**Kick-off: hexacopter crop spraying drone**

Contract sprayers who treat small, steep or wet plots need a machine that two people can bring in a pickup and fly over the crop. We will build a battery-powered hexacopter with a spray tank, 200 a year.

**Work**
- Carry 15 litres (15 kg) of spray liquid.
- Hover for 12 minutes with a full tank.
- Full thrust of at least 1.7 times the take-off weight, for gusts.
- After any single battery fault, hold a hover and land.
- Spray at least 2.8 litres a minute.

**Size and mass**
- No more than 2.6 m over the propeller tips.
- Travel on a load bed 1.45 m wide; the propellers may come off for this.
- Under 20 kg with batteries and an empty tank.
- Stand in 80 mm stubble without the spraying parts touching it.

**Use and environment**
- Pesticide mist, rain, dust and sun. The electronics must stay dry.
- Batteries change without tools, and the tank comes out without tools for washing.
- A damaged arm is changed at the field's edge without soldering.
- Landings are on rough ground, several an hour.

**Cost and making**
- Aim for a factory cost of 6,000 euros, batteries included.
- We are a light-metal workshop. We cannot lay up fibre composites.
- At this volume, money for moulds is short. Any mould must be simple, or serve a part that each machine uses several times.

Please come back with a layout, the sizes that settle it, and an honest list of what must still be tested.

# The design

## What the machine must lift

My mass budget is 16.7 kg dry. Added up piece by piece, the design comes to about 18.0 kg, so I size for 33 kg at take-off.

- Hover: 33 × 9.81 / 6 = 54 N per rotor.
- Full thrust: 104 N per rotor, taken as 105 N for the structure.
- At an arm's fold, 558 mm from the rotor: 105 × 0.558 = 59 N m.

## Decisions

**1. Propellers of 28 inches, on a motor diagonal of 1.6 m.** Hover takes about 90 A at 44.4 V, so 12 minutes use 18 of 20 Ah. With 24 inches the power rises by 28/24, to 105 A, and 12 minutes would need 21 Ah. With 32 inches and the same tip gap, the span would be 2.6 m, right at the limit. At 28 inches neighbouring tips pass about 80 mm apart, and the span is 2.30 m.

**2. The tank hangs under the body, in a tube cage that is also the landing gear.** A tank on the deck would put liquid above the electronics and raise the centre of mass. Here one welded frame carries tank, pump, boom and skids. The price is a filler under the body: it is filled by hose, or from a can once the tank is out.

**3. The arms fold downward.** Fixed arms measure 1.69 m over the motors, and 1.47 m the narrow way, still too wide for the load bed. Arms that fold upward would need a latch that carries the thrust. Folding 60 degrees down gives 1.28 m, and thrust presses the joint onto a solid stop.

**4. The stop carries flight loads, the lock only holds the arm at rest.** The stop pads lie about 20 mm above the pivot: 59 / 0.020 = 2.9 kN on 88 mm², or 33 MPa. The lugs take 49 MPa at the pivot, against a yield of 240. The red lock screw passes wide holes in the arm's lugs, so the thrust stays on the stop. Disc springs give 1.6 kN; a little of it bends the cheeks, and the rest presses two friction washers: 2 × 0.35 × 1,500 N × 5.9 mm = 6 N m. The arm's weight gives 4.6 N m, so an unlocked arm stays where it is let go, if the lining keeps a coefficient above 0.26 when wet; that is untested.

**5. Arm tubes of 7075, 28 × 1 mm.** At the socket's mouth the lever is 511 mm: 105 × 511 / 553 mm³ = 97 MPa, against a fatigue strength of about 160. Stiffness decides. The tip rises 8.5 mm at full thrust; a 25 × 1 tube would give 12 mm. Bought carbon tube would be lighter, but it costs more, and the mass limit allows aluminium.

**6. The body is a shallow box of two 2 mm aluminium plates, 40 mm apart.** Each root block passes its arm's moment to the plates as a couple: 105 × 0.60 / 0.042 = 1.5 kN. Two dowels in each face take it. Pillars and spacers tie the deck to the floor where wells and hatches weaken it. The side panels carry no load and are phenolic laminate.

**7. Direct-drive outrunners, built round bought stators and magnets.** Our lathes make base, bell and shaft, which serves the cost aim.

| Each rotor | Needed | Available |
|---|---|---|
| Hover torque | 1.8 N m | 2.2 rated |
| Full-thrust torque | 3.4 N m | 3.5 peak |
| Current | 40 A peak | 45 A motor; 60 A plug, controller and fuse |
| Bearing thrust | 105 N | two 6900, over 1 kN static each |

**8. Two 10 Ah packs in parallel.** One large pack would leave nothing after a fault. Either pack alone can feed the 90 A of hover through its 110 A plug. The packs lie in wells in the deck under two straps. Formed trays shield the body from spray.

**9. Each arm is a wired unit.** Power and signal leads run inside the tube to a controller in the motor pod, and wave in the tube to give slack for folding. The power plug is 18.0 mm across corners, and the narrowest round way, in the tube insert, is 18.5 mm. The plugs lie under two hatches, so an arm comes off without soldering.

**10. Six hollow-cone nozzles on a stainless boom.** They pass 6 × 0.53 = 3.2 l/min at 3 bar, the pump's rated flow. The skids lie 30 degrees off the inner nozzles' axes, so these two spray a 40 degree cone and the others 80 degrees. The lowest nozzle is 92 mm above the ground.

**11. A tank that lifts out.** A shock cord through its handle holds it on foam-covered tubes. Unhook the cord, pull the suction hose from its push-in port, lift the tank 38 mm and slide it out to the rear.

## How each family is made

- **Plates, hatch covers, shelves, flanges:** laser-cut 6061. Dowel holes are reamed in a jig.
- **Root blocks, arm sockets, motor mounts:** milled 6061, with inside corners to suit the cutter.
- **Motor bases, bells, spacers, inserts:** turned. Faces that must run true are cut in one chucking.
- **Cage:** mostly 14 × 2 mm 6061 tube, coped, TIG-welded to sleeves that thicken the main joints, then aged as one.
- **Boom:** stainless tube and turned bosses, brazed.
- **Pod covers:** injection-moulded ASA with 1 degree of draft. 1,200 a year can carry a mould.
- **Tank:** rotomoulded HDPE, since its two-part mould needs no core.
- **Battery trays:** vacuum-formed ASA.
- **Gaskets:** die-cut foam or FKM sheet.
- **Bought:** propellers, stators and magnets, controllers, packs, pump, nozzles, screw caps, radios, connectors.

## Order of assembly

1. Weld and age the cage. Fit pump, regulator, foam and boom.
2. Slide in the tank, hook on its cord and connect the hoses.
3. Build each motor. Join mount, tube, insert and socket, then draw in the leads and close the pod.
4. Screw blocks, distribution board and pillars to the bottom plate, and bolt it to the cage.
5. Fit panels and deck.
6. Pass each arm's plugs through its block, hinge the arm, set the friction and lock it. Plug in through the hatches and close them.
7. Add trays, packs and straps. Fit the propellers last.

For service, a controller comes out through its pod with its leads uncut, once the arm is off.

## Check against the brief

| Target | Verdict |
|---|---|
| 15 litres | Met as drawn: about 15.3 litres up to the roof; 0.7 % too much shrinkage would use up the rest, so measure the first tanks |
| 12 minutes' hover | To be tested: 18 of 20 Ah by calculation, little left for aged packs. Drained by the usual 80 %, even new ones last only 10.7 minutes, so packs of about 12 Ah are needed |
| Thrust 1.7 × weight | 6 × 104 / 324 N = 1.9 by calculation; to be tested |
| Hover after a battery fault | The other pack is within its ratings, with little power left to climb; to be tested. After 12 minutes it holds 1 Ah, or 40 seconds, which larger packs must extend |
| 2.8 l/min | 3.2 by the parts' ratings; to be tested with hose losses |
| Span 2.6 m | Met: 2.30 m |
| Load bed 1.45 m | Met: 1.28 m, propellers off |
| Under 20 kg dry | Met by estimate: 18.0 kg, though 8 % over my own budget |
| 80 mm stubble | Met on firm ground: 92 mm, or 84 mm with the skids' foam pressed flat |
| Dry electronics | To be tested; the floor's grommet is left as a vent. Packs and cell alarms still lack a rain cover, and the trays' rims and strap slots lack seals |
| Mist, rain, dust and sun | To be tested; the motors are open for cooling, so order sealed bearings |
| Tool-free batteries and tank | Met |
| Arm change without soldering | Met; it needs hand tools, and for the two side arms the packs and trays come out first |
| Rough landings | Stresses in legs and welds to be worked out, then tested by drops |
| 200 a year | Suits the chosen processes; capacity to be tested in a first batch |
| 6,000 euros | Not costed: the parts list has to be priced before release; aluminium structure, own motor housings, standard caps and few moulds serve it |

Weak spots that stay open:

- Full-thrust torque has only 3 % in hand. If the bench shows less, the motor needs a longer stator.
- The propellers are in one piece. Before folding they come off, or are turned by hand to 105 degrees to their arms, and nothing on the machine holds them there. A clip has to be added.
- The wide lock holes let an arm at rest droop by up to 0.7 degrees. Narrower ones first need their tolerances worked out.

design.py (build123d, millimetres) builds the pieces and their assembly, and ends with product, the parts list, where each made piece names the folder of its shop programs. Its other words: bodies: what moves as one, the first standing still; joins: how the copies of a body hold; joints: a tree, each at 0 in the pose drawn; after: joints that move first; holds_by: the pair that keeps a setting, or hand, or load; stops: copies that meet at the end of a range; cables: drawn only; order: each copy with the way it comes from, and how far; show: about six seconds of the product at work; comes_out: pulls right out; carries: the load of its use; yearly: how many are made in a year; spec: the ratings, loads, sizes and flows of such a product; lead: screwed in along its way; drives: what moves each axis; tools: tool points with their payload; balances: it walks, flies, swims or balances. Part 1 of 4:

FILE: design.py
"""Six-rotor crop sprayer with a 15 litre tank. The red arms point to -y, the front."""
import math

from build123d import *


# Body
BODY_Z, PLATE_T, BODY_GAP = 583, 2, 40
FLOOR_Z = BODY_Z + PLATE_T
ROOF_Z = FLOOR_Z + BODY_GAP
DECK_Z = ROOF_Z + PLATE_T
PLATE_FLAT, PLATE_CORNER, PLATE_FILLET = 214, 234, 12
BEARINGS = [0, 60, 120, 180, 240, 300]
PANEL_R, PANEL_L = 204.5, 194
TAB_L, TAB_X, TAB_PLAY, PANEL_H, RELIEF_D = 20, 55, 0.3, 39.8, 2.6
SPACER_D, SPACER_THREAD = 8, 11
CLEAR = {3: 3.4, 4: 4.5, 5: 5.5}
LEAD_HOLE, AERIAL_HOLES, AERIAL_L = (-22, -186), [(14, -197), (24, -197)], 90
GROMMET_D, GROMMET_BORE, MAST_GROMMET_D, MAST_GROMMET_BORE, GROMMET_LIP, LINING_T = 12, 8, 5, 3, 1, 0.6
LAMP_X, LAMP_W, LAMP_T = 55, 25, 6
HATCH_Y, HATCH_W, HATCH_L, HATCH_R, HATCH_LAP, STANDOFF_D = 156, 108, 54, 8, 6, 4.2
RIM_SPACERS = [(0, y) for y in (-197, 197)]  # they tie the deck's rim beyond each hatch to the floor
PANEL_SEAL_L, PANEL_SEAL_WEB, PANEL_SEAL_SQUEEZE = 195, 5, 1.2

# Fold joint; the pivot is its origin
PIVOT_R, PIVOT_UP, PIVOT_D, DIHEDRAL, FOLD = 246, 10, 6, 5.5, 60
PIVOT_Z = FLOOR_Z + PIVOT_UP
BLOCK_W, BLOCK_BACK, FORK_W, FORK_BACK, NOSE_R = 35, 62, 24, 28, 8.5
STOP_L, TOE_R = 13, 6.5
NOSE_PLAY, STOP_PAD, TOE_PAD = 0.3, 8, 3  # the nose runs clear of the socket's shoulder, which meets only the two pads
BLOCK_DOWELS = [(-56, 0), (-33, 0)]
BLOCK_HOLES = [(x, y) for x, _ in BLOCK_DOWELS for y in (-12, 12)]
DOWEL_D, DOWEL_L, DOWEL_SEAT, DOWEL_HOLE = 4, 8, 3.98, 4.1
BLOCK_THREAD, BLOCK_WAY_D, BLOCK_WAY_Z = 10, 20, 10  # the way passes an XT60 plug
WINDOW_X, WINDOW_L, WINDOW_H, WINDOW_R = -44.5, 13, 28, 5.5
POWER_LEAD_D, SIGNAL_LEAD_D, SIGNAL_UP, GLAND_RIB = 4, 2, 4, 1
AXIS_UP, SOCKET_D, SOCKET_END, SHOULDER_T, TUBE_SCREW_X = 8, 32, 47, 8, 24
RIM_D, RIM_L, SHOULDER_TOP = 33.9, 8, 25
LUG_GAP, EAR_R, SOCKET_FLATS, TUBE_START = 13, 6.5, 30.6, 11
SOCKET_WAY_H, SOCKET_BUSH_L = 22, 6  # as wide as the lugs' gap, the way passes an XT60 plug on edge
FRICTION_D, FRICTION_T, PIVOT_SPACER_D, PIVOT_SPACER_BORE = 16, 0.5, 9, 6.1
LUG_PLAY = 0.1  # beside each lug: half is its washer's bond line, half lets the arm slide into the fork and is closed by the pivot's nut
DISCS, DISC_D, DISC_BORE, DISC_T, DISC_RISE = 3, 12.5, 6.2, 0.7, 0.1  # disc springs, whose free rise is 0.3
LOCK_AT, KNOB_D, KNOB_L, BUSH_T = (-8, 17.5), 12, 25, 5
LOCK_D, LOCK_PITCH, LOCK_RELIEF, KNOB_SLOT, BUSH_D, BUSH_FLOOR = 7, 0.8, 1.6, 1.5, 10, 1.2
LOCK_EYE_D = 7.4  # the lugs' holes are wide, so that the lock goes in with the arm on either stop, and the stop carries the thrust
O_RING_CORD, GROOVE_D, GROOVE_W, GROOVE_Z = 1, 5.3, 1.5, -2.5  # O-ring 5 x 1
CHEEK_T = (BLOCK_W - FORK_W) / 2
LUG_W = FORK_W - 2 * (FRICTION_T + LUG_PLAY)
LOCK_L = BLOCK_W + BUSH_T
EDGE = 0.5
LOCK_PLAIN = BLOCK_W - BUSH_FLOOR - EDGE

# Arm and pod; the pod's origin is where the arm's axis meets the motor's
ARM_L, TUBE_D, TUBE_WALL, TUBE_SEAT, CLAMP_SEAT = 558, 28, 1, 28.2, 28.1
POD_D, POD_TOP, POD_RIM, POD_BOTTOM, CLAMP_END, CLAMP_ROUND = 64, 16, 12, -13, -57, -32.5
SPIGOT_D, SPIGOT_Z, POD_ROOF, POD_ROOM_D, TUBE_END, NECK_END, NECK_WAY_D = 59.8, 4, 9.5, 54, -25, -23, 20
MILL_R = 5.5  # the mount's inside corners keep the cutter's radius
KEEL_W, PINCH_L, PINCH_Z, PINCH_DROP, RIVET_X, RIVET_HOLE = 12, 8, -21, -24.5, -49, 3.1
RIVET_D, RIVET_HEAD, RIVET_RIM, RIVET_CROWN, RIVET_BULB, MANDREL_D = 3, 6.3, 0.45, 1.3, 4.3, 2  # blind rivet 3 x 6
RIVET_GRIP = SOCKET_D / 2 - 0.05 - TUBE_D / 2 + TUBE_WALL
SLIT_W, SLIT_SAW_D, SLIT_AT = 1, 40, (-52, -31)
COVER_WALL, COVER_DRAFT, COVER_SCREWS, COVER_SCREW_Z = 1.8, 1, [45, 120, 240, 315], 7.5
MOTOR_PCD, MOTOR_WAY_D, PHASE_R, PHASE_ANGLES, PHASE_HOLE = 34, 18.5, 24, [-20, 0, 20], 5.5  # the holes pass the phase plugs
PHASE_LEAD_D, BULLET_D, BULLET_L, BULLET_PIN, BULLET_PIN_L, BULLET_BORE, BULLET_AT, BULLET_Z = 3, 5, 9, 3.5, 7, 2.4, 3, -6.8  # 3.5 mm bullet connectors
MOTOR_SEAT_D, MOTOR_SEAT, HEAD_ROOM_D, HEAD_ROOM = 26, 1.6, 8.5, 2.5
ESC_H, ESC_W, ESC_END, ESC_LUG, ESC_HOLES, ESC_BLOCK = 13, 34, 16, 2.5, [(0, -22), (0, 22)], (15, 26, 6.5)
INSERT_D, INSERT_BORE, INSERT_L = 25.9, 18.5, 19
TUBE_L = ARM_L + TUBE_END - TUBE_START

# Motor
MOTOR_D, RING_BORE, RING_Z, RING_TOP, BELL_TOP, BELL_RIM, BELL_SLOPE = 88, 85, 17.5, 41, 50, 41.5, 41
BASE_D, BASE_FOOT, BASE_TOP, TOWER_D, TOWER_TOP, TOWER_LIP_D = 42, 14.5, 22.5, 28, 42, 19
BEARING_BORE, BEARING_D, BEARING_W, UPPER_BEARING_Z = 10, 22, 6, 35
JOURNAL_D, BEARING_SEAT_D, INNER_SPACER_D, INNER_SPACER_BORE, BOND_GAP = 9.99, 22.02, 13.5, 10.1, 0.04
STATOR_D, STATOR_H, SLOTS, POLES, AIR_GAP, MAGNET_Z, MAGNET_TOP = 80, 15, 36, 42, 0.5, 22, 38
RECESS_D, RECESS_Z, BELL_ROOM_D, BELL_ROOF, HUB_D, HUB_Z, NOSE_D = 82.4, 43, 68, 47.5, 30, 43, 13
VENTS, VENT_R, VENT_W, VENT_L = 10, 38, 5.4, 14
SHAFT_END, SHAFT_THREAD, COLLAR_D, COLLAR_T, PILOT_D, SHAFT_PRESS = 14.8, 11, 14, 1.5, 8, 0.03

# Propeller, 28 x 9.2 inches; rows: radius, chord, blade angle, thickness, sweep back
PROP_HUB_D, PROP_HUB_T, PROP_PCD, PROP_PLATE_D, PROP_PLATE_T, BLADE_LAND = 37, 7.5, 23, 35, 2.5, 0.9
BLADE = [(10, 26, 0, 6.6, 0), (24, 26, 2, 6.4, 0), (40, 29, 10, 5.6, 0), (62, 44, 20, 4.4, 2), (90, 59, 21, 4.2, 4), (122, 63, 18, 4.2, 5), (160, 60, 14.5, 3.9, 5),
         (200, 55, 12, 3.5, 4), (245, 47, 10, 3, 3), (290, 36, 8.5, 2.5, 2), (328, 23, 7.5, 2, 2), (356, 9, 7, 1.5, 3)]
PROP_ANGLES = [87, 158, 30, 83, 160, 19]

# Cage
CAGE_D, CAGE_WALL, SLEEVE_D, SLEEVE_WALL, SLEEVE_L, FOAM_D = 14, 2, 18, 1.8, 20, 30
SKID_X, SKID_L, LEG_Y, LEG_LEAN, KNEE_Z, KNEE, KNEE_R = 165, 514, 111, 1.5, 520, 15, 60
SKID_Z = FOAM_D / 2
RAIL_Z, CROSS_Z, UPPER_Z, TIE_Z, TIE_D, TIE_COLLAR_D, TIE_COLLAR_L = 179, 194, 402, 543, 8, 12, 14
CORNER_L = CROSS_Z - RAIL_Z + SLEEVE_L
GUARD_X, GUARD_Z, GUARD_R = 107, 310, 30
FLANGE_T, FLANGE_W, FLANGE_HOLE, LEG_SOCKET_L = 3, 26, 17, 22
SHELF_Z, SHELF_T, SHELF_IN, SHELF_OUT, TONGUE_X, TONGUE_Y, TONGUE_W = 217, 3, 36, 7, 112, 60, 20
HOOP_R, HOOP_LEFT_Z, HOOP_RIGHT_Z = [20, 40, 150, 45, 20], 270, 384
HOOP_D = 10
CORD_R, CORD_CROWN, FOAM_SQUEEZE = 30, 72, 3.5
CORD_D, HOOK_WIRE, HOOK_SHANK, HOOK_TIP, FERRULE_D, FERRULE_L, FERRULE_FLOOR = 8, 4, 12, 8, 9, 14, 2

# Tank
TANK_W, TANK_L, TANK_H, TANK_R, TANK_WALL = 184, 420, 215, 25, 3
TANK_Z = CROSS_Z + FOAM_D / 2
SUMP_W, SUMP_L, SUMP_DROP, SUMP_R, ROOT_R = 110, 188, 12, 6.5, 2
FILLER_Y, FILLER_D, FILLER_H, FILLER_PITCH, FILLER_CAP_H, FILLER_RIBS = 95, 90, 39, 6, 20, 18  # canister neck DIN 96
OUTLET_Y, OUTLET_D, OUTLET_H, OUTLET_PITCH, OUTLET_CAP_H, OUTLET_RIBS = -152, 42, 19, 4, 19, 10  # canister neck DIN 45
DRAIN_HOLE = 25  # in a second such neck under the sump
HANDLE_W, HANDLE_H, HANDLE_R = 32, 48, 6.5
HANDLE_Y, HANDLE_L, HANDLE_POST, HANDLE_BAR, HAND_R = -27, 130, 18, 16, 12
LABEL_W, LABEL_H, LABEL_T, LABEL_R = 130, 160, 1.5, 14
CAP_RIB, CAP_DRAFT = 1.5, 1
CAP_WALL, CAP_PLAY, NECK_LIP, GASKET_T, GASKET_GAP, VENT_D, STEM_D = 2.5, 0.3, 5, 2, 1.6, 2, 12
TANK_TOP = TANK_Z + TANK_H
OUTLET_TOP = TANK_TOP + OUTLET_H + GASKET_GAP + CAP_WALL

# Spray line
HOSE_D, HOSE_BORE, HOSE_R, PORT_DEPTH = 8, 5, 20, 8
BOOM_Z, BOOM_D, BOOM_WALL, BOOM_L, CLIP_T, CLIP_SCREW = 158, 8, 0.9, 424, 1.2, 12
BOOM_Y = -LEG_Y - CAGE_D / 2 - CLIP_T - BOOM_D / 2
LANCE_D, LANCE_WALL, LANCE_IN, LANCE_CORNER, LANCE_R, LANCE_DOWN, LANCE_TAIL = 6, 0.8, 12, 604, 45, 70, 52
NOZZLE_X, DRAIN_X, FEED_D = [255, 437], 71, 3
BOSS_D, BOOM_BOSS_D, BOSS_CROWN, BOSS_DROP, BOSS_THREAD, NOZZLE_THREAD = 10, 12, 1.5, 8, 7.5, 6
TIP_L, TIP_SOCKET = 13, 5
ORIFICE_D = 1.4  # size 8 hollow cone
PUMP_X, PUMP_Y, PUMP_W, PUMP_H, PUMP_HEAD, PUMP_L, PUMP_SCREWS = -141, -98, 34, 50, 44, 118, [-40, 5]
PUMP_IN_Y, PUMP_OUT_Y, PUMP_AXIS, PUMP_THREAD = -86, -66, 22, 11
REGULATOR_W, REGULATOR_L, REGULATOR_H, REGULATOR_AT = 66, 110, 44, (161, -40)

# Supply and control
PACK_W, PACK_L, PACK_H, PACK_R, PACK_X, PAD_T, PAD_Y = 96, 222, 48, 5, 87, 1.5, 57
TRAY_W, TRAY_L, TRAY_R, TRAY_FLOOR_R, TRAY_WALL, TRAY_RIM, TRAY_DRAFT, WELL_PLAY = 107, 233, 9, 3, 1.1, 5.5, 1.5, 2
TRAY_H = DECK_Z - FLOOR_Z
PACK_Z = FLOOR_Z + TRAY_WALL + PAD_T
PACK_TOP = PACK_Z + PACK_H
STRAP_Y, STRAP_W, STRAP_T, STRAP_END_X = 42, 25, 1.5, 31
STRAP_SLOT_W, STRAP_SLOT_X, LIFT_W, LIFT_L, LIFT_H = 3, PACK_W / 2 + 1, 20, 60, 20
BOARD_W, BOARD_L, BOARD_T, BOARD_R, POST_H, POST_FLATS, PILLAR_STUD = 62, 288, 2, 3, 8, 5.5, 6
END_POST_X, END_POST_Y = 9.5, 112
PILLARS = [(sx * x, sy * y) for x, y in ((24, 26), (END_POST_X, END_POST_Y)) for sx in (-1, 1) for sy in (-1, 1)]  # through the board, they tie the deck's middle strip to the floor
BOARD_Z = FLOOR_Z + POST_H
BOARD_TOP = BOARD_Z + BOARD_T
PILLAR_H = ROOF_Z - BOARD_TOP
PORT_X, PORT_Y, PORT_BACK, PORT_FAN = 17, 132, 5, 45  # three arm plugs fan out under each hatch
PUMP_PLUG, PUMP_PLUG_H, POWER_PORT = (-13.5, -25), 18, (-4, 25)
XT60_W, XT60_H, XT60_KEY, XT60_WALL, XT60_CONTACT, RECEPTACLE_L, XT60_NOSE, ARM_PLUG_L, ARM_PIN_Y = 16, 8.2, 2.5, 1.1, 3.5, 14, 7, 16, 2  # XT60
SIGNAL_PLUG, SIGNAL_WALL, PLUG_GRIP = (8, 14, 2.6), 1.2, 0.04  # a servo plug, and how much larger a sprung contact is than its socket
XT30_PITCH, XT30_PIN, XT60_PITCH, XT60_PIN, QS8_PITCH, QS8_PIN, QS8_TAIL = 5, 1.8, 7.2, 2.7, 18, 8, 6  # the pins of XT30, XT60 and QS8 board connectors
PACK_PLUG_X, PACK_PLUG_W, PACK_PLUG_L, PACK_PLUG_H, PACK_PLUG_R, PACK_PIN_L = 18, 17, 36, 30, 4, 16
SHROUD_W, SHROUD_L, SHROUD_KEY_R, SHROUD_PLAY, PIN_SUNK, CONTACT_SUNK = 11.5, 21.5, 2, 0.3, 6, 4
SEAL_W, SEAL_T, SEAL_GAP = 3, 3, 2
PACK_PLUG_Z = DECK_Z + 2
CONTROLLER, CONTROLLER_Y, TAPE_T = (56, 36, 14), -48, 3
CONTROLLER_TOP = BOARD_TOP + TAPE_T + CONTROLLER[2]
MAST_AT, MAST_D, MAST_L, FOOT_D, FOOT_T, FOOT_PCD, FOOT_BOSS_D, FOOT_H, MAST_LEAD = (187, -52), 4, 110, 27, 3, 19, 9, 16, (211, -27)
TELEMETRY_AT, MONITOR_AT, MONITOR = (-119, -80), (112, -20), (42, 17, 8)
RECEIVER, RECEIVER_X = (40, 24, 11), 26  # inside the front panel, clear of the floor

UP = (Align.CENTER, Align.CENTER, Align.MIN)
DOWN = (Align.CENTER, Align.CENTER, Align.MAX)


def sin(degrees):
    return math.sin(math.radians(degrees))


def cos(degrees):
    return math.cos(math.radians(degrees))


def tan(degrees):
    return math.tan(math.radians(degrees))


def turned(point, degrees):
    x, y = point
    return x * cos(degrees) - y * sin(degrees), x * sin(degrees) + y * cos(degrees)


def between(a, b, share):
    return tuple(p + share * (q - p) for p, q in zip(a, b))


def leg_x(z):
    """How far a leg's axis lies from the middle at height z."""
    return SKID_X - (min(z, KNEE_Z) - SKID_Z) * tan(LEG_LEAN) - max(z - KNEE_Z, 0) * tan(LEG_LEAN + KNEE)


FLANGE_Z = BODY_Z - FLANGE_T
CORNERS = [(1, -1), (1, 1), (-1, 1), (-1, -1)]
SPACERS = [(sx * (leg_x(FLANGE_Z) + k * FLANGE_HOLE), sy * (LEG_Y - k * FLANGE_HOLE)) for sx, sy in CORNERS for k in (1, -1)]
PLATE_HOLES = [turned((PIVOT_R + x, y), b) for b in BEARINGS for x, y in BLOCK_HOLES]
PLATE_DOWELS = [turned((PIVOT_R + x, y), b) for b in BEARINGS for x, y in BLOCK_DOWELS]
FOOT_HOLES = [turned((FOOT_PCD / 2, 0), a) for a in (15, 105, 195, 285)]
MOTOR_HOLES = [turned((MOTOR_PCD / 2, 0), a) for a in (45, 135, 225, 315)]
PROP_HOLES = [turned((PROP_PCD / 2, 0), a) for a in (45, 135, 225, 315)]
PHASE_HOLES = [turned((PHASE_R, 0), a) for a in PHASE_ANGLES]
BLOCK_LOCK, FOLDED_LOCK = turned(LOCK_AT, DIHEDRAL), turned(LOCK_AT, FOLD)
HATCH_SCREWS = [(sx * (HATCH_W / 2 + HATCH_LAP), sy * (HATCH_L / 2 - HATCH_LAP)) for sx, sy in CORNERS]
HATCH_HOLES = [(x, y + side * HATCH_Y) for side in (1, -1) for x, y in HATCH_SCREWS]
ARM_PORTS = [(*turned((j * PORT_X, PORT_Y - abs(j) * PORT_BACK), half), half - j * PORT_FAN) for j, half in zip((0, 1, -1) * 2, (180, 0, 0, 0, 180, 180))]  # x, y and turn


def lathed(profile):
    """A piece turned about z from its half section, as (diameter, z)."""
    with BuildPart() as piece:
        with BuildSketch(Plane.XZ):
            Polygon(*[(d / 2, z) for d, z in profile], align=None)
        revolve(axis=Axis.Z)
    return piece.part


def tube(d, wall, length):
    """A length of tube along z, about its middle."""
    with BuildPart() as piece:
        Cylinder(d / 2, length)
        Cylinder(d / 2 - wall, length, mode=Mode.SUBTRACT)
    return piece.part


def bent(points, radius, d, bore=0):
    """Rod or tube bent through the corners given."""
    with BuildPart() as piece:
        with BuildLine() as path:
            FilletPolyline(*points, radius=radius)
        with BuildSketch(Plane(points[0], z_dir=Vector(points[1]) - Vector(points[0]))):
            Circle(d / 2)
            if bore:
                Circle(bore / 2, mode=Mode.SUBTRACT)
        sweep(path=path.line)
    return piece.part


def plate_outline():
    with BuildSketch() as outline:
        RegularPolygon(PLATE_FLAT, 6, major_radius=False)
        RegularPolygon(PLATE_CORNER, 6, major_radius=False, rotation=30, mode=Mode.INTERSECT)
        fillet(outline.vertices(), PLATE_FILLET)
        for bearing in BEARINGS:
            with Locations(Rot(0, 0, bearing)), Locations(*[(x, -PANEL_R - PLATE_T / 2) for x in (-TAB_X, TAB_X)]):
                SlotCenterToCenter(TAB_L + TAB_PLAY, PLATE_T + TAB_PLAY, mode=Mode.SUBTRACT)
        with Locations(*PLATE_HOLES, *SPACERS, *RIM_SPACERS):
            Circle(CLEAR[4] / 2, mode=Mode.SUBTRACT)
        with Locations(*PLATE_DOWELS):
            Circle(DOWEL_HOLE / 2, mode=Mode.SUBTRACT)
    return outline.sketch


def make_bottom_plate():
    outline = plate_outline()
    with BuildPart() as plate:
        with BuildSketch():
            add(outline)
            with Locations(*PILLARS, *AERIAL_HOLES):
                Circle(CLEAR[3] / 2, mode=Mode.SUBTRACT)
            with Locations(LEAD_HOLE):
                Circle(GROMMET_D / 2, mode=Mode.SUBTRACT)
            with GridLocations(2 * (PACK_X + STRAP_SLOT_X), 2 * STRAP_Y, 2, 2):  # strap slots
                SlotCenterToCenter(STRAP_W + 1, STRAP_SLOT_W, rotation=90, mode=Mode.SUBTRACT)
        extrude(amount=PLATE_T)
    return plate.part


def make_top_plate():
    outline = plate_outline()
    with BuildPart() as plate:
        with BuildSketch():
            add(outline)
            with GridLocations(2 * PACK_X, 0, 2, 1):  # battery wells
                RectangleRounded(TRAY_W + 2 * WELL_PLAY, TRAY_L + 2 * WELL_PLAY, TRAY_R + WELL_PLAY, mode=Mode.SUBTRACT)
            with GridLocations(2 * PACK_PLUG_X, 0, 2, 1):  # for the battery sockets
                RectangleRounded(PACK_PLUG_W + 0.6, PACK_PLUG_L + 0.6, PACK_PLUG_R + 0.3, mode=Mode.SUBTRACT)
            with GridLocations(0, 2 * HATCH_Y, 1, 2):  # hatches over the arms' plugs
                RectangleRounded(HATCH_W, HATCH_L, HATCH_R, mode=Mode.SUBTRACT)
            with Locations(*HATCH_HOLES):
                Circle(STANDOFF_D / 2, mode=Mode.SUBTRACT)
            with Locations(*PILLARS):
                Circle(CLEAR[3] / 2, mode=Mode.SUBTRACT)
            with Locations(MAST_AT), Locations(*FOOT_HOLES):
                Circle(CLEAR[3] / 2, mode=Mode.SUBTRACT)
            with Locations(MAST_LEAD):
                Circle(MAST_GROMMET_D / 2, mode=Mode.SUBTRACT)
        extrude(amount=PLATE_T)
    return plate.part


def hatch_outline(hole):
    with BuildSketch() as outline:
        RectangleRounded(HATCH_W + 4 * HATCH_LAP, HATCH_L + 2 * HATCH_LAP, HATCH_R)
        with Locations(*HATCH_SCREWS):
            Circle(hole / 2, mode=Mode.SUBTRACT)
    return outline.sketch


def make_hatch_cover():
    """Its screws seat it on four standoffs in the deck, which set the gasket's squeeze to a third"""
    outline = hatch_outline(CLEAR[3])
    with BuildPart() as cover:
        with BuildSketch():
            add(outline)
        extrude(amount=PLATE_T)
    return cover.part


def make_hatch_gasket():
    outline = hatch_outline(CLEAR[4])
    with BuildPart() as gasket:
        with BuildSketch():
            add(outline)
            RectangleRounded(HATCH_W, HATCH_L, HATCH_R, mode=Mode.SUBTRACT)
        extrude(amount=SEAL_T)
    return gasket.part


def make_panel_gasket():
    """Stuck inside a panel, its rim is squeezed against both plates and both blocks"""
    height = BODY_GAP + 2 * PANEL_SEAL_SQUEEZE
    with BuildPart() as gasket:
        with BuildSketch():
            RectangleRounded(PANEL_SEAL_L, height, 1)
            RectangleRounded(PANEL_SEAL_L - 2 * PANEL_SEAL_WEB, height - 2 * PANEL_SEAL_WEB, 2, mode=Mode.SUBTRACT)
        extrude(amount=SEAL_T)
    return gasket.part


def make_side_panel(lamp=False):
    with BuildPart() as panel:
        with BuildSketch():
            Rectangle(PANEL_L, PANEL_H)
            with Locations((-TAB_X, 0), (TAB_X, 0)):
                Rectangle(TAB_L, BODY_GAP + 2 * PLATE_T)
                with GridLocations(TAB_L + RELIEF_D, PANEL_H, 2, 2):  # room for the cutter beside each tab
                    Circle(RELIEF_D / 2, mode=Mode.SUBTRACT)
            if lamp:
                with Locations((LAMP_X, 0)):
                    Circle(CLEAR[4] / 2, mode=Mode.SUBTRACT)
        extrude(amount=PLATE_T)
    return panel.part


def make_front_panel():
    return make_side_panel(lamp=True)


def make_plate_spacer():
    with BuildPart() as spacer:
        Cylinder(SPACER_D / 2, BODY_GAP, align=UP)
        chamfer(spacer.edges().filter_by(GeomType.CIRCLE), 0.3)
        with Locations(Pos(0, 0, BODY_GAP), Rot(180, 0, 0)):
            Hole(2, SPACER_THREAD)
            Hole(1.65, SPACER_THREAD + 2)
    return spacer.part


# Fold joint
def block_profile():
    """The block's side: a pad high on its nose stops the spread arm, and one on its toe the folded arm. Between them the nose is relieved."""
    spread, folded = DIHEDRAL, DIHEDRAL - FOLD
    top, brow, nose = BODY_GAP - PIVOT_UP, AXIS_UP + SOCKET_D / 2, NOSE_R - NOSE_PLAY
    upper, lower = (math.degrees(math.acos(nose / math.hypot(NOSE_R, z)) - math.atan2(z, NOSE_R)) for z in (brow - STOP_PAD, STOP_L - TOE_PAD))
    toe, heel = (turned((x, -STOP_L), folded) for x in (NOSE_R, (STOP_L * cos(folded) - PIVOT_UP) / sin(folded)))
    with BuildSketch() as side:
        with BuildLine():
            arc = CenterArc((0, 0), nose, folded + lower, FOLD - lower - upper)
            Polyline(arc @ 1, turned((NOSE_R, brow - STOP_PAD), spread), turned((NOSE_R, brow), spread), (PLATE_CORNER - PIVOT_R, top), (-BLOCK_BACK, top),
                     (-BLOCK_BACK, -PIVOT_UP), heel, toe, turned((NOSE_R, TOE_PAD - STOP_L), folded), arc @ 0)
        make_face()
        fillet(side.vertices().sort_by_distance(heel)[0], TOE_R)
        with Locations((WINDOW_X, BODY_GAP / 2 - PIVOT_UP)):
            RectangleRounded(WINDOW_L, WINDOW_H, WINDOW_R, mode=Mode.SUBTRACT)
    return side.sketch


def make_root_block():
    side = block_profile()
    with BuildPart() as block:
        with BuildSketch(Plane.XZ):
            add(side)
        extrude(amount=BLOCK_W / 2, both=True)
        with Locations((-FORK_BACK, 0, 0)):
            Box(2 * FORK_BACK, FORK_W, 2 * BODY_GAP, align=(Align.MIN, Align.CENTER, Align.CENTER), mode=Mode.SUBTRACT)
        with Locations(Plane.YZ), Locations((0, BLOCK_WAY_Z)):  # cable way
            Hole(BLOCK_WAY_D / 2)
        with Locations(Plane.XZ):
            Hole(PIVOT_D / 2)
            with Locations(BLOCK_LOCK):
                Hole(LOCK_D / 2)
                Cylinder(BUSH_D / 2, BLOCK_W, align=DOWN, mode=Mode.SUBTRACT)
        with Locations(Plane.XZ.offset(BLOCK_W / 2)), Locations(BLOCK_LOCK):  # lead-in for the lock's O-ring
            CounterSinkHole(LOCK_D / 2, LOCK_D / 2 + EDGE, CHEEK_T, 90)
        with Locations(Pos(0, 0, BODY_GAP - PIVOT_UP), Pos(0, 0, -PIVOT_UP) * Rot(180, 0, 0)):
            with Locations(*BLOCK_HOLES):
                Cylinder(2, BLOCK_THREAD, align=DOWN, mode=Mode.SUBTRACT)
                Cylinder(1.65, BLOCK_THREAD + 2, align=DOWN, mode=Mode.SUBTRACT)
            with Locations(*BLOCK_DOWELS):
                Cylinder(DOWEL_SEAT / 2, DOWEL_L - PLATE_T, align=DOWN, mode=Mode.SUBTRACT)
                Cylinder(DOWEL_D / 2 - 0.1, DOWEL_L - PLATE_T + 0.6, align=DOWN, mode=Mode.SUBTRACT)
    return block.part


def lug_profile():
    """A lug's side: an ear round each lock hole, one for the spread and one for the folded arm, and a heel round the pivot."""
    (x, z), heel = LOCK_AT, SOCKET_D / 2 - AXIS_UP
    middle = math.degrees(math.atan2(z, x)) + FOLD / 2
    back = middle + FOLD / 2 + math.degrees(math.acos((heel - EAR_R) / math.hypot(x, z)))
    with BuildSketch() as side:
        with BuildLine():
            ear = CenterArc(LOCK_AT, EAR_R, 90, middle - 90)
            second = CenterArc(FOLDED_LOCK, EAR_R, middle, back - middle)
            foot = CenterArc((0, 0), heel, back, 270 - back)
            Line(ear @ 1, second @ 0)
            Line(second @ 1, foot @ 0)
            Polyline(foot @ 1, (NOSE_R, -heel), (NOSE_R, z + EAR_R), ear @ 0)
        make_face()
    return side.sketch


def socket_section():
    """The flats seat the heads of the tube's two screws."""
    with BuildSketch() as section:
        Circle(SOCKET_D / 2 - 0.05)
        Rectangle(SOCKET_D, SOCKET_FLATS, mode=Mode.INTERSECT)
    return section.sketch


def shoulder_section():
    """The shoulder bears on the block's stops; it reaches down to the toe."""
    with BuildSketch() as section, Locations((0, SHOULDER_TOP - AXIS_UP)):
        RectangleRounded(BLOCK_W, SHOULDER_TOP + STOP_L, 2, align=(Align.CENTER, Align.MAX))
    return section.sketch


def socket_way(more=0):
    with BuildSketch() as way:
        SlotOverall(SOCKET_WAY_H + more, LUG_GAP + more, rotation=90)
    return way.sketch


def make_arm_socket():
    side, section, shoulder, cable_way = lug_profile(), socket_section(), shoulder_section(), socket_way()
    with BuildPart() as socket:
        with BuildSketch(Plane.XZ):
            add(side)
        extrude(amount=LUG_W / 2, both=True)
        Box(2 * FORK_BACK, LUG_GAP, 2 * SOCKET_D, mode=Mode.SUBTRACT)
        with Locations(Plane.XZ):
            Hole(PIVOT_D / 2)
            with Locations(LOCK_AT, FOLDED_LOCK):
                Hole(LOCK_EYE_D / 2)
        across = Plane((NOSE_R, 0, AXIS_UP), (0, 1, 0), (1, 0, 0))
        with BuildSketch(across):
            add(shoulder)
        extrude(amount=SHOULDER_T)
        with BuildSketch(across):
            add(section)
        extrude(amount=SOCKET_END - NOSE_R)
        with BuildSketch(across):
            add(cable_way)
        extrude(amount=SOCKET_END, mode=Mode.SUBTRACT)
        with Locations(across.offset(SOCKET_END - NOSE_R)):
            Cylinder(RIM_D / 2, RIM_L, align=DOWN)
            CounterSinkHole(TUBE_SEAT / 2, TUBE_SEAT / 2 + EDGE, SOCKET_END - TUBE_START, 90)
        with Locations((TUBE_SCREW_X, 0)):
            Hole(1.6)
    return socket.part


# The pivot's nut draws three nested disc springs down by 0.2, to 1.6 kN. The cheeks then press the two friction washers on the lugs, and the spacer stands between these.
# The hinge slips at 6 N m, so an arm, whose weight gives 4.6 N m, stays where it is let go
def make_friction_washer():
    return tube(FRICTION_D, (FRICTION_D - DISC_BORE) / 2, FRICTION_T)


def make_pivot_spacer():
    return tube(PIVOT_SPACER_D, (PIVOT_SPACER_D - PIVOT_SPACER_BORE) / 2, LUG_GAP)


def make_disc_spring():
    return lathed([(DISC_D, 0), (DISC_D, DISC_T), (DISC_BORE, DISC_T + DISC_RISE), (DISC_BORE, DISC_RISE)])


def make_socket_bush():
    """A slit sleeve, laid round the leads once their plugs are through, and pushed into the socket's way up to the insert"""
    outside, inside = socket_way(0.3), socket_way(-2 * LINING_T)
    with BuildPart() as bush:
        with BuildSketch(Plane.YZ):
            add(outside)
            add(inside, mode=Mode.SUBTRACT)
        extrude(amount=-SOCKET_BUSH_L)
    return bush.part


def make_lead_gland():
    """It is slit to each hole, laid round an arm's three leads, and pushed into the block's way, where its three ribs seal and squeeze it shut"""
    stem, rib, length = BLOCK_WAY_D - 0.6, BLOCK_WAY_D + 2 * GLAND_RIB, -FORK_BACK - WINDOW_X - WINDOW_L / 2
    ribs = [corner for z in (-1, -4, -7) for corner in ((stem, z), (rib, z), (rib, z - 0.6), (stem, z - 1.8))]
    plug = lathed([(0, GROMMET_LIP), (BLOCK_WAY_D + 3, GROMMET_LIP), (BLOCK_WAY_D + 3, 0), (stem, 0), *ribs, (stem, -length), (0, -length)])
    with BuildPart() as gland:
        add(plug)
        with Locations((BLOCK_WAY_Z - AXIS_UP, 0)):
            with GridLocations(0, XT60_PITCH, 1, 2):
                Hole(POWER_LEAD_D / 2)
            with Locations((-SIGNAL_UP, 0)):
                Hole(SIGNAL_LEAD_D / 2)
    return gland.part


LOCK_PROFILE = [(KNOB_D - 1, KNOB_L), (KNOB_D, KNOB_L - EDGE), (KNOB_D, 0), (LOCK_D - 0.05, 0), (LOCK_D - 0.05, EDGE - LOCK_PLAIN), (LOCK_D - 1.05, -LOCK_PLAIN),
                (3.8, -LOCK_PLAIN), (3.8, -LOCK_PLAIN - LOCK_RELIEF), (5, -LOCK_PLAIN - LOCK_RELIEF), (5, 0.6 - LOCK_L), (3.8, -LOCK_L)]
BUSH_PROFILE = [(KNOB_D - 1, BUSH_T), (KNOB_D, BUSH_T - EDGE), (KNOB_D, 0), (BUSH_D + 0.04, 0), (BUSH_D + 0.04, 0.8 - CHEEK_T), (BUSH_D - 0.56, 0.3 - CHEEK_T)]


def make_lock_screw():
    """Its plain shank bears in the near cheek and in the bush, so that the thread takes no shear. Its knurled, slotted knob stands out from under the deck."""
    blank = lathed([(0, KNOB_L), *LOCK_PROFILE, (0, -LOCK_L)])
    with BuildPart() as screw:
        add(blank)
        with BuildSketch(Plane.XY.offset(GROOVE_Z)):
            Circle(LOCK_D)
            Circle(GROOVE_D / 2, mode=Mode.SUBTRACT)
        extrude(amount=-GROOVE_W, mode=Mode.SUBTRACT)
        with Locations((0, 0, KNOB_L)):
            Box(2 * KNOB_D, KNOB_SLOT, KNOB_SLOT, align=DOWN, mode=Mode.SUBTRACT)
    return screw.part


def make_lock_bush():
    return lathed([(5, BUSH_T), *BUSH_PROFILE, (LOCK_D + 0.1, 0.3 - CHEEK_T), (LOCK_D + 0.1, -BUSH_FLOOR), (5, -BUSH_FLOOR)])


def make_lock_ring():
    """Squeezed by 15 % in the near cheek's bore, it drags through the lock screw's first three turns and keeps it from shaking loose"""
    with BuildPart() as ring:
        Torus((GROOVE_D + LOCK_D) / 4, O_RING_CORD / 2)
    return ring.part


def make_arm_tube():
    with BuildPart() as arm:
        with BuildSketch(Plane.YZ):
            Circle(TUBE_D / 2)
            Circle(TUBE_D / 2 - TUBE_WALL, mode=Mode.SUBTRACT)
        extrude(amount=TUBE_L)
        with Locations((TUBE_SCREW_X - TUBE_START, 0)):
            Hole(1.6)
        with Locations(Plane.XZ), Locations((TUBE_L - TUBE_END + RIVET_X, 0)):
            Hole(RIVET_HOLE / 2)
    return arm.part


INSERT_PROFILE = [(INSERT_D - 2 * EDGE, INSERT_L), (INSERT_D, INSERT_L - EDGE), (INSERT_D, 0)]
INSERT_WAY = [(INSERT_BORE, 0), (INSERT_BORE, INSERT_L - 2), (INSERT_BORE + 4, INSERT_L)]


def make_tube_insert():
    """Bonded in the tube's root, it takes the two short tube screws and leaves the cable way free"""
    blank = lathed(INSERT_PROFILE + INSERT_WAY)
    with BuildPart() as insert:
        add(blank)
        with Locations(Plane.YZ), Locations((0, TUBE_SCREW_X - TUBE_START)):
            Hole(1.5)
    return insert.part


def mount_plan():
    with BuildSketch() as plan:
        Circle(POD_D / 2)
        Rectangle(-CLAMP_END, SOCKET_D, align=(Align.MAX, Align.CENTER))
        fillet(plan.vertices().filter_by_position(Axis.X, CLAMP_ROUND, NECK_END), MILL_R)
    return plan.sketch


def spigot_plan():
    with BuildSketch() as plan:
        Circle(SPIGOT_D / 2)
        Rectangle(-CLAMP_END, SOCKET_D, align=(Align.MAX, Align.CENTER))
        with GridLocations(0, SOCKET_D + 2 * MILL_R, 1, 2), Locations((NECK_END - 10, 0)):  # room for the cutter beside the neck
            SlotCenterToCenter(20, 2 * MILL_R, mode=Mode.SUBTRACT)
    return plan.sketch


def pod_room(play=0):
    with BuildSketch() as plan:
        Circle(POD_ROOM_D / 2 - play)
        with Locations((NECK_END + play, 0)):
            Rectangle(POD_D, POD_D, align=(Align.MAX, Align.CENTER), mode=Mode.SUBTRACT)
        fillet(plan.vertices().group_by(Axis.X)[0], MILL_R)
    return plan.sketch


def clamp_section():
    """The clamp seen along the arm, with its pinch lug."""
    with BuildSketch() as section:
        Circle(SOCKET_D / 2 - 0.05)
        Rectangle(KEEL_W, -PINCH_DROP, align=(Align.CENTER, Align.MAX))
        fillet(section.vertices().filter_by_position(Axis.Y, PINCH_DROP + 1, -1), MILL_R)
    return section.sketch


def make_motor_mount():
    plan, spigot, room, clamp = mount_plan(), spigot_plan(), pod_room(), clamp_section()
    with BuildPart() as mount:
        for outline, low in ((plan, POD_RIM), (spigot, SPIGOT_Z)):
            with BuildSketch(Plane.XY.offset(low)):
                add(outline)
            extrude(amount=POD_TOP - low)
        with Locations((CLAMP_ROUND, 0, 0)):
            Box(POD_D, POD_D, POD_D, align=(Align.MAX, Align.CENTER, Align.CENTER), mode=Mode.SUBTRACT)
            Box(NECK_END - CLAMP_ROUND, SOCKET_D, SOCKET_D, align=(Align.MIN, Align.CENTER, Align.CENTER))
        with BuildSketch(Plane.YZ.offset(CLAMP_END)):
            add(clamp)
        extrude(amount=CLAMP_ROUND - CLAMP_END)
        with Locations((CLAMP_END + PINCH_L, 0, -SOCKET_D / 2)):
            Box(POD_D, POD_D, POD_D, align=(Align.MIN, Align.CENTER, Align.MAX), mode=Mode.SUBTRACT)
        with BuildSketch(Plane.XY.offset(SPIGOT_Z)):
            add(room)
        extrude(amount=POD_ROOF - SPIGOT_Z, mode=Mode.SUBTRACT)
        with Locations(Plane((CLAMP_END, 0, 0), z_dir=(-1, 0, 0))):
            CounterSinkHole(CLAMP_SEAT / 2, CLAMP_SEAT / 2 + EDGE, TUBE_END - CLAMP_END, 90)
            Cylinder(NECK_WAY_D / 2, NECK_END - CLAMP_END + 1, align=DOWN, mode=Mode.SUBTRACT)
        with BuildSketch(Plane.XZ), Locations((SLIT_AT[0] - 10, SLIT_AT[1])):
            SlotCenterToCenter(20, SLIT_SAW_D)
        extrude(amount=SLIT_W / 2, both=True, mode=Mode.SUBTRACT)
        with Locations(Plane.XZ):
            with Locations((RIVET_X, 0)):
                Hole(RIVET_HOLE / 2)
            with Locations((CLAMP_END + PINCH_L / 2, PINCH_Z)):
                Hole(1.5)
                Cylinder(CLEAR[3] / 2, KEEL_W, align=UP, mode=Mode.SUBTRACT)
        for places, d in (([(0, 0)], MOTOR_WAY_D), (MOTOR_HOLES, CLEAR[4]), (PHASE_HOLES, PHASE_HOLE), (ESC_HOLES, 3)):
            with Locations(*places):
                Hole(d / 2)
        with Locations((0, 0, POD_TOP)):
            Cylinder(MOTOR_SEAT_D / 2, MOTOR_SEAT, align=DOWN, mode=Mode.SUBTRACT)
        with Locations((0, 0, POD_ROOF)), Locations(*MOTOR_HOLES):
            Cylinder(HEAD_ROOM_D / 2, HEAD_ROOM, align=UP, mode=Mode.SUBTRACT)
        for angle in COVER_SCREWS:
            with Locations(Rot(0, 0, angle) * Pos(SPIGOT_D / 2, 0, COVER_SCREW_Z) * Rot(0, 90, 0)):
                Cylinder(1.25, 8, mode=Mode.SUBTRACT)
    return mount.part


COVER_H = POD_RIM - 0.2 - POD_BOTTOM


def cover_body(wall=0):
    """The cover's outside, or with wall its inside."""
    top = POD_D / 2 + 0.05 - wall
    with BuildPart() as body:
        with Locations((0, 0, POD_BOTTOM + wall)):
            Cone(top - (COVER_H - wall) * tan(COVER_DRAFT), top, COVER_H - wall, align=UP)
        fillet(body.edges().group_by(Axis.Z)[0], 3 - wall)
    return body.part


def cover_moulding():
    outside, inside = cover_body(), cover_body(COVER_WALL)
    with BuildPart() as cover:
        add(outside)
        add(inside, mode=Mode.SUBTRACT)
        with BuildSketch(Plane.YZ.offset(NECK_END + 0.5)):  # notch for the mount's neck
            side = SOCKET_D / 2 + 0.3
            Polygon((-side - 0.5, POD_RIM), (-side, POD_BOTTOM - 1), (side, POD_BOTTOM - 1), (side + 0.5, POD_RIM), align=None)
        extrude(amount=-POD_D / 2, mode=Mode.SUBTRACT)
    return cover.part


def make_pod_cover():
    moulding = cover_moulding()
    with BuildPart() as cover:
        add(moulding)
        for angle in COVER_SCREWS:
            with Locations(Rot(0, 0, angle) * Pos(POD_D / 2, 0, COVER_SCREW_Z) * Rot(0, 90, 0)):
                Cylinder(1.45, 8, mode=Mode.SUBTRACT)
    return cover.part


def make_speed_controller():
    """A unit for motor pods. Two screws of its own hold its aluminium base against the mount. It ends short of the phase leads, which bend round it to three sockets underneath"""
    plan = pod_room(play=1)
    with BuildPart() as unit:
        with BuildSketch(Plane.XY.offset(POD_ROOF)):
            add(plan)
        extrude(amount=-ESC_LUG)
        with BuildSketch(Plane.XY.offset(POD_ROOF)):
            add(plan)
            Rectangle(POD_D, ESC_W, mode=Mode.INTERSECT)
        extrude(amount=-ESC_H)
        split(bisect_by=Plane.YZ.offset(ESC_END), keep=Keep.BOTTOM)
        with Locations((BULLET_AT, 0, POD_ROOF - ESC_H)):
            Box(*ESC_BLOCK, align=(Align.MAX, Align.CENTER, Align.MAX))
        with Locations(Plane.YZ.offset(BULLET_AT)), Locations(*[(y, BULLET_Z) for _, y in PHASE_HOLES]):
            Cylinder(BULLET_PIN / 2, BULLET_PIN_L + 1, align=DOWN, mode=Mode.SUBTRACT)
        with Locations(*ESC_HOLES):
            Hole(CLEAR[3] / 2)
    return unit.part


def make_phase_plug():
    """A sleeved bullet on the end of a phase lead. Its hollow pin is slit into four springs, which touch with a crown"""
    crown, shank, tip = BULLET_PIN + PLUG_GRIP, BULLET_PIN - 0.3, -BULLET_PIN_L
    blank = lathed([(0, BULLET_L), (BULLET_D, BULLET_L), (BULLET_D, 0), (shank, 0), (shank, tip + 3), (crown, tip + 2), (crown, tip + 1), (shank, tip), (BULLET_BORE, tip), (BULLET_BORE, 0), (0, 0)])
    with BuildPart() as plug:
        add(blank)
        with Locations((0, 0, -EDGE)), PolarLocations(0, 2, angular_range=180):
            Box(BULLET_D, EDGE, BULLET_PIN_L, align=DOWN, mode=Mode.SUBTRACT)
    return plug.part


# Motor, in the pod's coordinates. The shaft slides through both bearings, and its end screw clamps their inner rings and spacer against the bell.
# Each rotor is balanced as one to G6.3, with putty in the room round the bell's hub, which is left undrawn
BASE_PROFILE = [(TOWER_D - 0.05 - 2 * EDGE, TOWER_TOP), (TOWER_D - 0.05, TOWER_TOP - EDGE), (TOWER_D - 0.05, BASE_TOP), (BASE_D, BASE_TOP), (BASE_D, POD_TOP),
                (MOTOR_SEAT_D - 0.05, POD_TOP), (MOTOR_SEAT_D - 0.05, BASE_FOOT + EDGE), (MOTOR_SEAT_D - 0.05 - 2 * EDGE, BASE_FOOT)]
BASE_BORE = [(BEARING_SEAT_D + 0.6, BASE_FOOT), (BEARING_SEAT_D, BASE_FOOT + 0.3), (BEARING_SEAT_D, UPPER_BEARING_Z + BEARING_W), (TOWER_LIP_D, UPPER_BEARING_Z + BEARING_W), (TOWER_LIP_D, TOWER_TOP)]
PILOT_TOP = BELL_TOP + PROP_HUB_T + PROP_PLATE_T
SHAFT_PROFILE = [(PILOT_D - 1.05, PILOT_TOP), (PILOT_D - 0.05, PILOT_TOP - EDGE), (PILOT_D - 0.05, BELL_TOP - 0.1), (COLLAR_D, BELL_TOP - 0.1), (COLLAR_D, BELL_TOP - COLLAR_T),
                 (BEARING_BORE + SHAFT_PRESS, BELL_TOP - COLLAR_T), (BEARING_BORE + SHAFT_PRESS, RING_TOP + EDGE), (JOURNAL_D, RING_TOP), (JOURNAL_D, SHAFT_END + EDGE), (JOURNAL_D - 2 * EDGE, SHAFT_END)]
COLLAR_ROOM_D = COLLAR_D + 1
SPACER_L = UPPER_BEARING_Z - BASE_FOOT - BEARING_W
BELL_FLAT_D, BELL_SPIGOT_D = MOTOR_D - 2 * (BELL_TOP - BELL_RIM) * tan(BELL_SLOPE), RING_BORE - BOND_GAP


def make_motor_base():
    blank = lathed(BASE_PROFILE + BASE_BORE)
    with BuildPart() as base:
        add(blank)
        with Locations(*MOTOR_HOLES):
            Hole(2)
    return base.part


def make_bearing_spacer():
    return tube(BEARING_D - 0.1, 1.45, SPACER_L)


def make_inner_spacer():
    return tube(INNER_SPACER_D, (INNER_SPACER_D - INNER_SPACER_BORE) / 2, SPACER_L)


def make_rotor_shaft():
    blank = lathed([(0, PILOT_TOP), *SHAFT_PROFILE, (0, SHAFT_END)])
    with BuildPart() as shaft:
        add(blank)
        with Locations(Pos(0, 0, SHAFT_END) * Rot(180, 0, 0)):
            Hole(2, SHAFT_THREAD)
            Hole(1.65, SHAFT_THREAD + 2)
    return shaft.part


def make_rotor_ring():
    return tube(MOTOR_D, (MOTOR_D - RING_BORE) / 2, RING_TOP - RING_Z)


def vent_plan():
    with BuildSketch() as vents, PolarLocations(VENT_R, VENTS):
        SlotOverall(VENT_L, VENT_W, rotation=90)
    return vents.sketch

def make_rotor_bell():
    blank = lathed([(COLLAR_ROOM_D, BELL_TOP), (BELL_FLAT_D, BELL_TOP), (MOTOR_D, BELL_RIM), (MOTOR_D, RING_TOP), (BELL_SPIGOT_D, RING_TOP), (BELL_SPIGOT_D, MAGNET_TOP),
                    (RECESS_D, MAGNET_TOP), (RECESS_D, RECESS_Z), (BELL_ROOM_D, RECESS_Z), (BELL_ROOM_D, BELL_ROOF), (HUB_D, BELL_ROOF), (HUB_D, HUB_Z), (NOSE_D, HUB_Z),
                    (NOSE_D, RING_TOP), (BEARING_BORE, RING_TOP), (BEARING_BORE, BELL_TOP - COLLAR_T), (COLLAR_ROOM_D, BELL_TOP - COLLAR_T)])
    vents = vent_plan()
    with BuildPart() as bell:
        add(blank)
        with BuildSketch(Plane.XY.offset(RECESS_Z - 1)):
            add(vents)
        extrude(amount=BELL_TOP, mode=Mode.SUBTRACT)
        with Locations(*PROP_HOLES):
            Hole(1.5)
    return bell.part


def make_stator():
    """Laminations and windings on a spoked carrier"""
    with BuildPart() as stator:
        with BuildSketch(Plane.XY.offset(BASE_TOP)):
            Circle(STATOR_D / 2)
            with PolarLocations(STATOR_D / 2, SLOTS, 180 / SLOTS):
                Rectangle(20, 1.2, mode=Mode.SUBTRACT)
            with PolarLocations(18.5, 4, 45):
                SlotCenterToCenter(8, 5, rotation=90, mode=Mode.SUBTRACT)
            Circle(TOWER_D / 2, mode=Mode.SUBTRACT)
        extrude(amount=STATOR_H)
        with BuildSketch(Plane.XY.offset(BASE_TOP - 2.5)), PolarLocations(34, SLOTS):  # coils
            Rectangle(8, 3.8)
        extrude(amount=STATOR_H + 5)
    return stator.part


def make_magnet_set():
    with BuildPart() as magnets:
        with BuildSketch(Plane.XY.offset(MAGNET_Z)):
            Circle((RING_BORE - BOND_GAP) / 2)
            Circle(STATOR_D / 2 + AIR_GAP, mode=Mode.SUBTRACT)
            with PolarLocations(STATOR_D / 2 + AIR_GAP, POLES):
                Rectangle(2.4, 1, mode=Mode.SUBTRACT)
        extrude(amount=MAGNET_TOP - MAGNET_Z)
    return magnets.part


# Bearing 6900. Its outer ring is bonded in an H7 seat, and its inner ring slides on a journal ground to g6
def make_inner_ring():
    return lathed([(BEARING_BORE, 0), (13.8, 0), (13.8, BEARING_W), (BEARING_BORE, BEARING_W)])


def make_outer_ring():
    return lathed([(14.3, 0), (BEARING_D - 0.6, 0), (BEARING_D, 0.3), (BEARING_D, BEARING_W - 0.3), (BEARING_D - 0.6, BEARING_W), (14.3, BEARING_W)])


# Propeller: laid-up carbon with solid roots, balanced by its maker
def blade_point(row, along, side, hand):
    """A point of a blade's section: along from 0 (leading edge) to 1, side from -1 (face) to 1 (back). Hand 1 turns anticlockwise."""
    radius, chord, angle, thickness, sweep_back = row
    swell = sin(180 * min(max(along, 0), 1) ** 0.75)
    camber = 0.03 * chord * swell * min(radius / 90, 1) ** 2
    y, z = turned(((0.5 - along) * chord - sweep_back, camber + side * (BLADE_LAND + (thickness - BLADE_LAND) * swell) / 2), angle)
    return Vector(radius, hand * y, PROP_HUB_T / 2 + z)


def blade_section(row, hand):
    stations = [0, 0.08, 0.22, 0.4, 0.6, 0.8, 1]
    back, face = (Edge.make_spline([blade_point(row, s, side, hand) for s in stations], parameters=stations) for side in (1, -1))
    return Face(Wire([back, Edge.make_line(back @ 1, face @ 1), face, Edge.make_line(face @ 0, back @ 0)]))


def make_propeller(hand):
    sections = [blade_section(row, hand) for row in BLADE]
    with BuildPart() as propeller:
        blade = loft(sections)
        add(blade.rotate(Axis.Z, 180))
        Cylinder(PROP_HUB_D / 2, PROP_HUB_T, align=UP)
        Hole(PILOT_D / 2)
        with Locations(*PROP_HOLES):
            Hole(CLEAR[3] / 2)
    return propeller.part


def make_propeller_ccw():
    return make_propeller(1)


def make_propeller_cw():
    return make_propeller(-1)


def make_propeller_plate():
    with BuildPart() as plate:
        Cylinder(PROP_PLATE_D / 2, PROP_PLATE_T, align=UP)
        Hole(PILOT_D / 2 + 0.15)
        with Locations(*PROP_HOLES):
            Hole(CLEAR[3] / 2)
    return plate.part


# Cage: TIG-welded tubes, coped to a sleeve at each joint, and aged as one after welding
COPE_R = SLEEVE_D / 2
COPE_END = math.sqrt(COPE_R**2 - (CAGE_D / 2) ** 2)
KNEE_UP = (KNEE_Z - SKID_Z) / cos(LEG_LEAN)
LEG_TOP = (FLANGE_Z - KNEE_Z) / cos(LEG_LEAN + KNEE)
LEG_PATH = [(0, 0, COPE_END), (0, 0, KNEE_UP), (-(LEG_TOP - 3) * sin(KNEE), 0, KNEE_UP + (LEG_TOP - 3) * cos(KNEE))]
CLIP_UP = (BOOM_Z - CLIP_SCREW - SKID_Z) / cos(LEG_LEAN)
CROSS_HALF = leg_x(CROSS_Z) - 0.2
GUARD_H = GUARD_Z - CROSS_Z
GUARD_PATH = [(0, -LEG_Y, COPE_END), (0, -LEG_Y, GUARD_H), (0, LEG_Y, GUARD_H), (0, LEG_Y, COPE_END)]
TIE_HALF = leg_x(TIE_Z) - CAGE_D / 2 / cos(LEG_LEAN + KNEE)
HOOP_END_Y = -LEG_Y - 5.5
HOOP_COPES = [Plane((-GUARD_X, -LEG_Y, HOOP_LEFT_Z)), Plane((leg_x(HOOP_RIGHT_Z), -LEG_Y, HOOP_RIGHT_Z), z_dir=(-sin(LEG_LEAN), 0, cos(LEG_LEAN)))]
HOOP_PATH = [(-GUARD_X, HOOP_END_Y, HOOP_LEFT_Z), (-GUARD_X, -134, HOOP_LEFT_Z), (-113, -229, 306), (12, -231, 309), (116, -224, 360),
             (leg_x(HOOP_RIGHT_Z), -134, HOOP_RIGHT_Z), (leg_x(HOOP_RIGHT_Z), HOOP_END_Y, HOOP_RIGHT_Z)]
KNEE_SLEEVE_UP = KNEE_UP - KNEE_R * tan(KNEE / 2) - CORNER_L / 2 - EDGE
CORD_Z, HOOK_R = TANK_TOP + FOAM_D / 2 - FOAM_SQUEEZE, (CAGE_D + HOOK_WIRE) / 2
CORD_DROP, CORD_RUN = CORD_Z - UPPER_Z, leg_x(UPPER_Z) - CORD_CROWN
HOOK = Pos(leg_x(UPPER_Z), 0, UPPER_Z) * Rot(0, math.degrees(math.atan2(CORD_DROP, CORD_RUN) - math.asin(HOOK_R / math.hypot(CORD_DROP, CORD_RUN))), 0)


def cord_path(short):
    """Over the tank toward the top of each upper rail, ending so far short of it."""
    x, _, z = (HOOK * Pos(-short, 0, HOOK_R)).position
    return [(-x, 0, z), (-CORD_CROWN, 0, CORD_Z), (CORD_CROWN, 0, CORD_Z), (x, 0, z)]


def make_leg():
    blank = bent(LEG_PATH, KNEE_R, CAGE_D, CAGE_D - 2 * CAGE_WALL)
    with BuildPart() as leg:
        add(blank)
        with Locations(Plane.XZ):
            Hole(COPE_R)
            with Locations((0, CLIP_UP)):
                Hole(CLEAR[4] / 2)
    return leg.part


def coped(half):
    """A tube along x between two upright sleeves, half from the middle."""
    with BuildPart() as rail:
        with BuildSketch(Plane.YZ):
            Circle(CAGE_D / 2)
            Circle(CAGE_D / 2 - CAGE_WALL, mode=Mode.SUBTRACT)
        extrude(amount=half - COPE_END - 0.3, both=True)
        with Locations((-half, 0), (half, 0)):
            Hole(COPE_R)
    return rail.part


def make_lower_rail():
    return coped(LEG_Y)


def make_upper_rail():
    return coped(LEG_Y)


def make_cross_tube():
    return coped(CROSS_HALF)


def make_tank_guard():
    blank = bent(GUARD_PATH, GUARD_R, CAGE_D, CAGE_D - 2 * CAGE_WALL)
    with BuildPart() as guard:
        add(blank)
        with Locations(Plane.YZ), Locations((-LEG_Y, 0), (LEG_Y, 0)):
            Hole(COPE_R)
    return guard.part


def make_skid():
    return tube(CAGE_D, CAGE_WALL, SKID_L)


def make_joint_sleeve():
    return tube(SLEEVE_D, SLEEVE_WALL, SLEEVE_L)


def make_corner_sleeve():
    return tube(SLEEVE_D, SLEEVE_WALL, CORNER_L)


def make_leg_socket():
    blank = tube(SLEEVE_D, SLEEVE_WALL, 2 * LEG_SOCKET_L)
    with BuildPart() as socket:
        add(blank)
        split(bisect_by=Plane.XY.rotated((0, LEG_LEAN + KNEE, 0)), keep=Keep.BOTTOM)
    return socket.part


def make_leg_flange():
    with BuildPart() as flange:
        with BuildSketch():
            SlotCenterToCenter(2 * FLANGE_HOLE * math.sqrt(2) - 10, FLANGE_W)
            with Locations((-FLANGE_HOLE * math.sqrt(2), 0), (FLANGE_HOLE * math.sqrt(2), 0)):
                Circle(CLEAR[5] / 2, mode=Mode.SUBTRACT)  # wide, for the weldment's scatter
            Circle(3, mode=Mode.SUBTRACT)  # vent
        extrude(amount=FLANGE_T)
    return flange.part
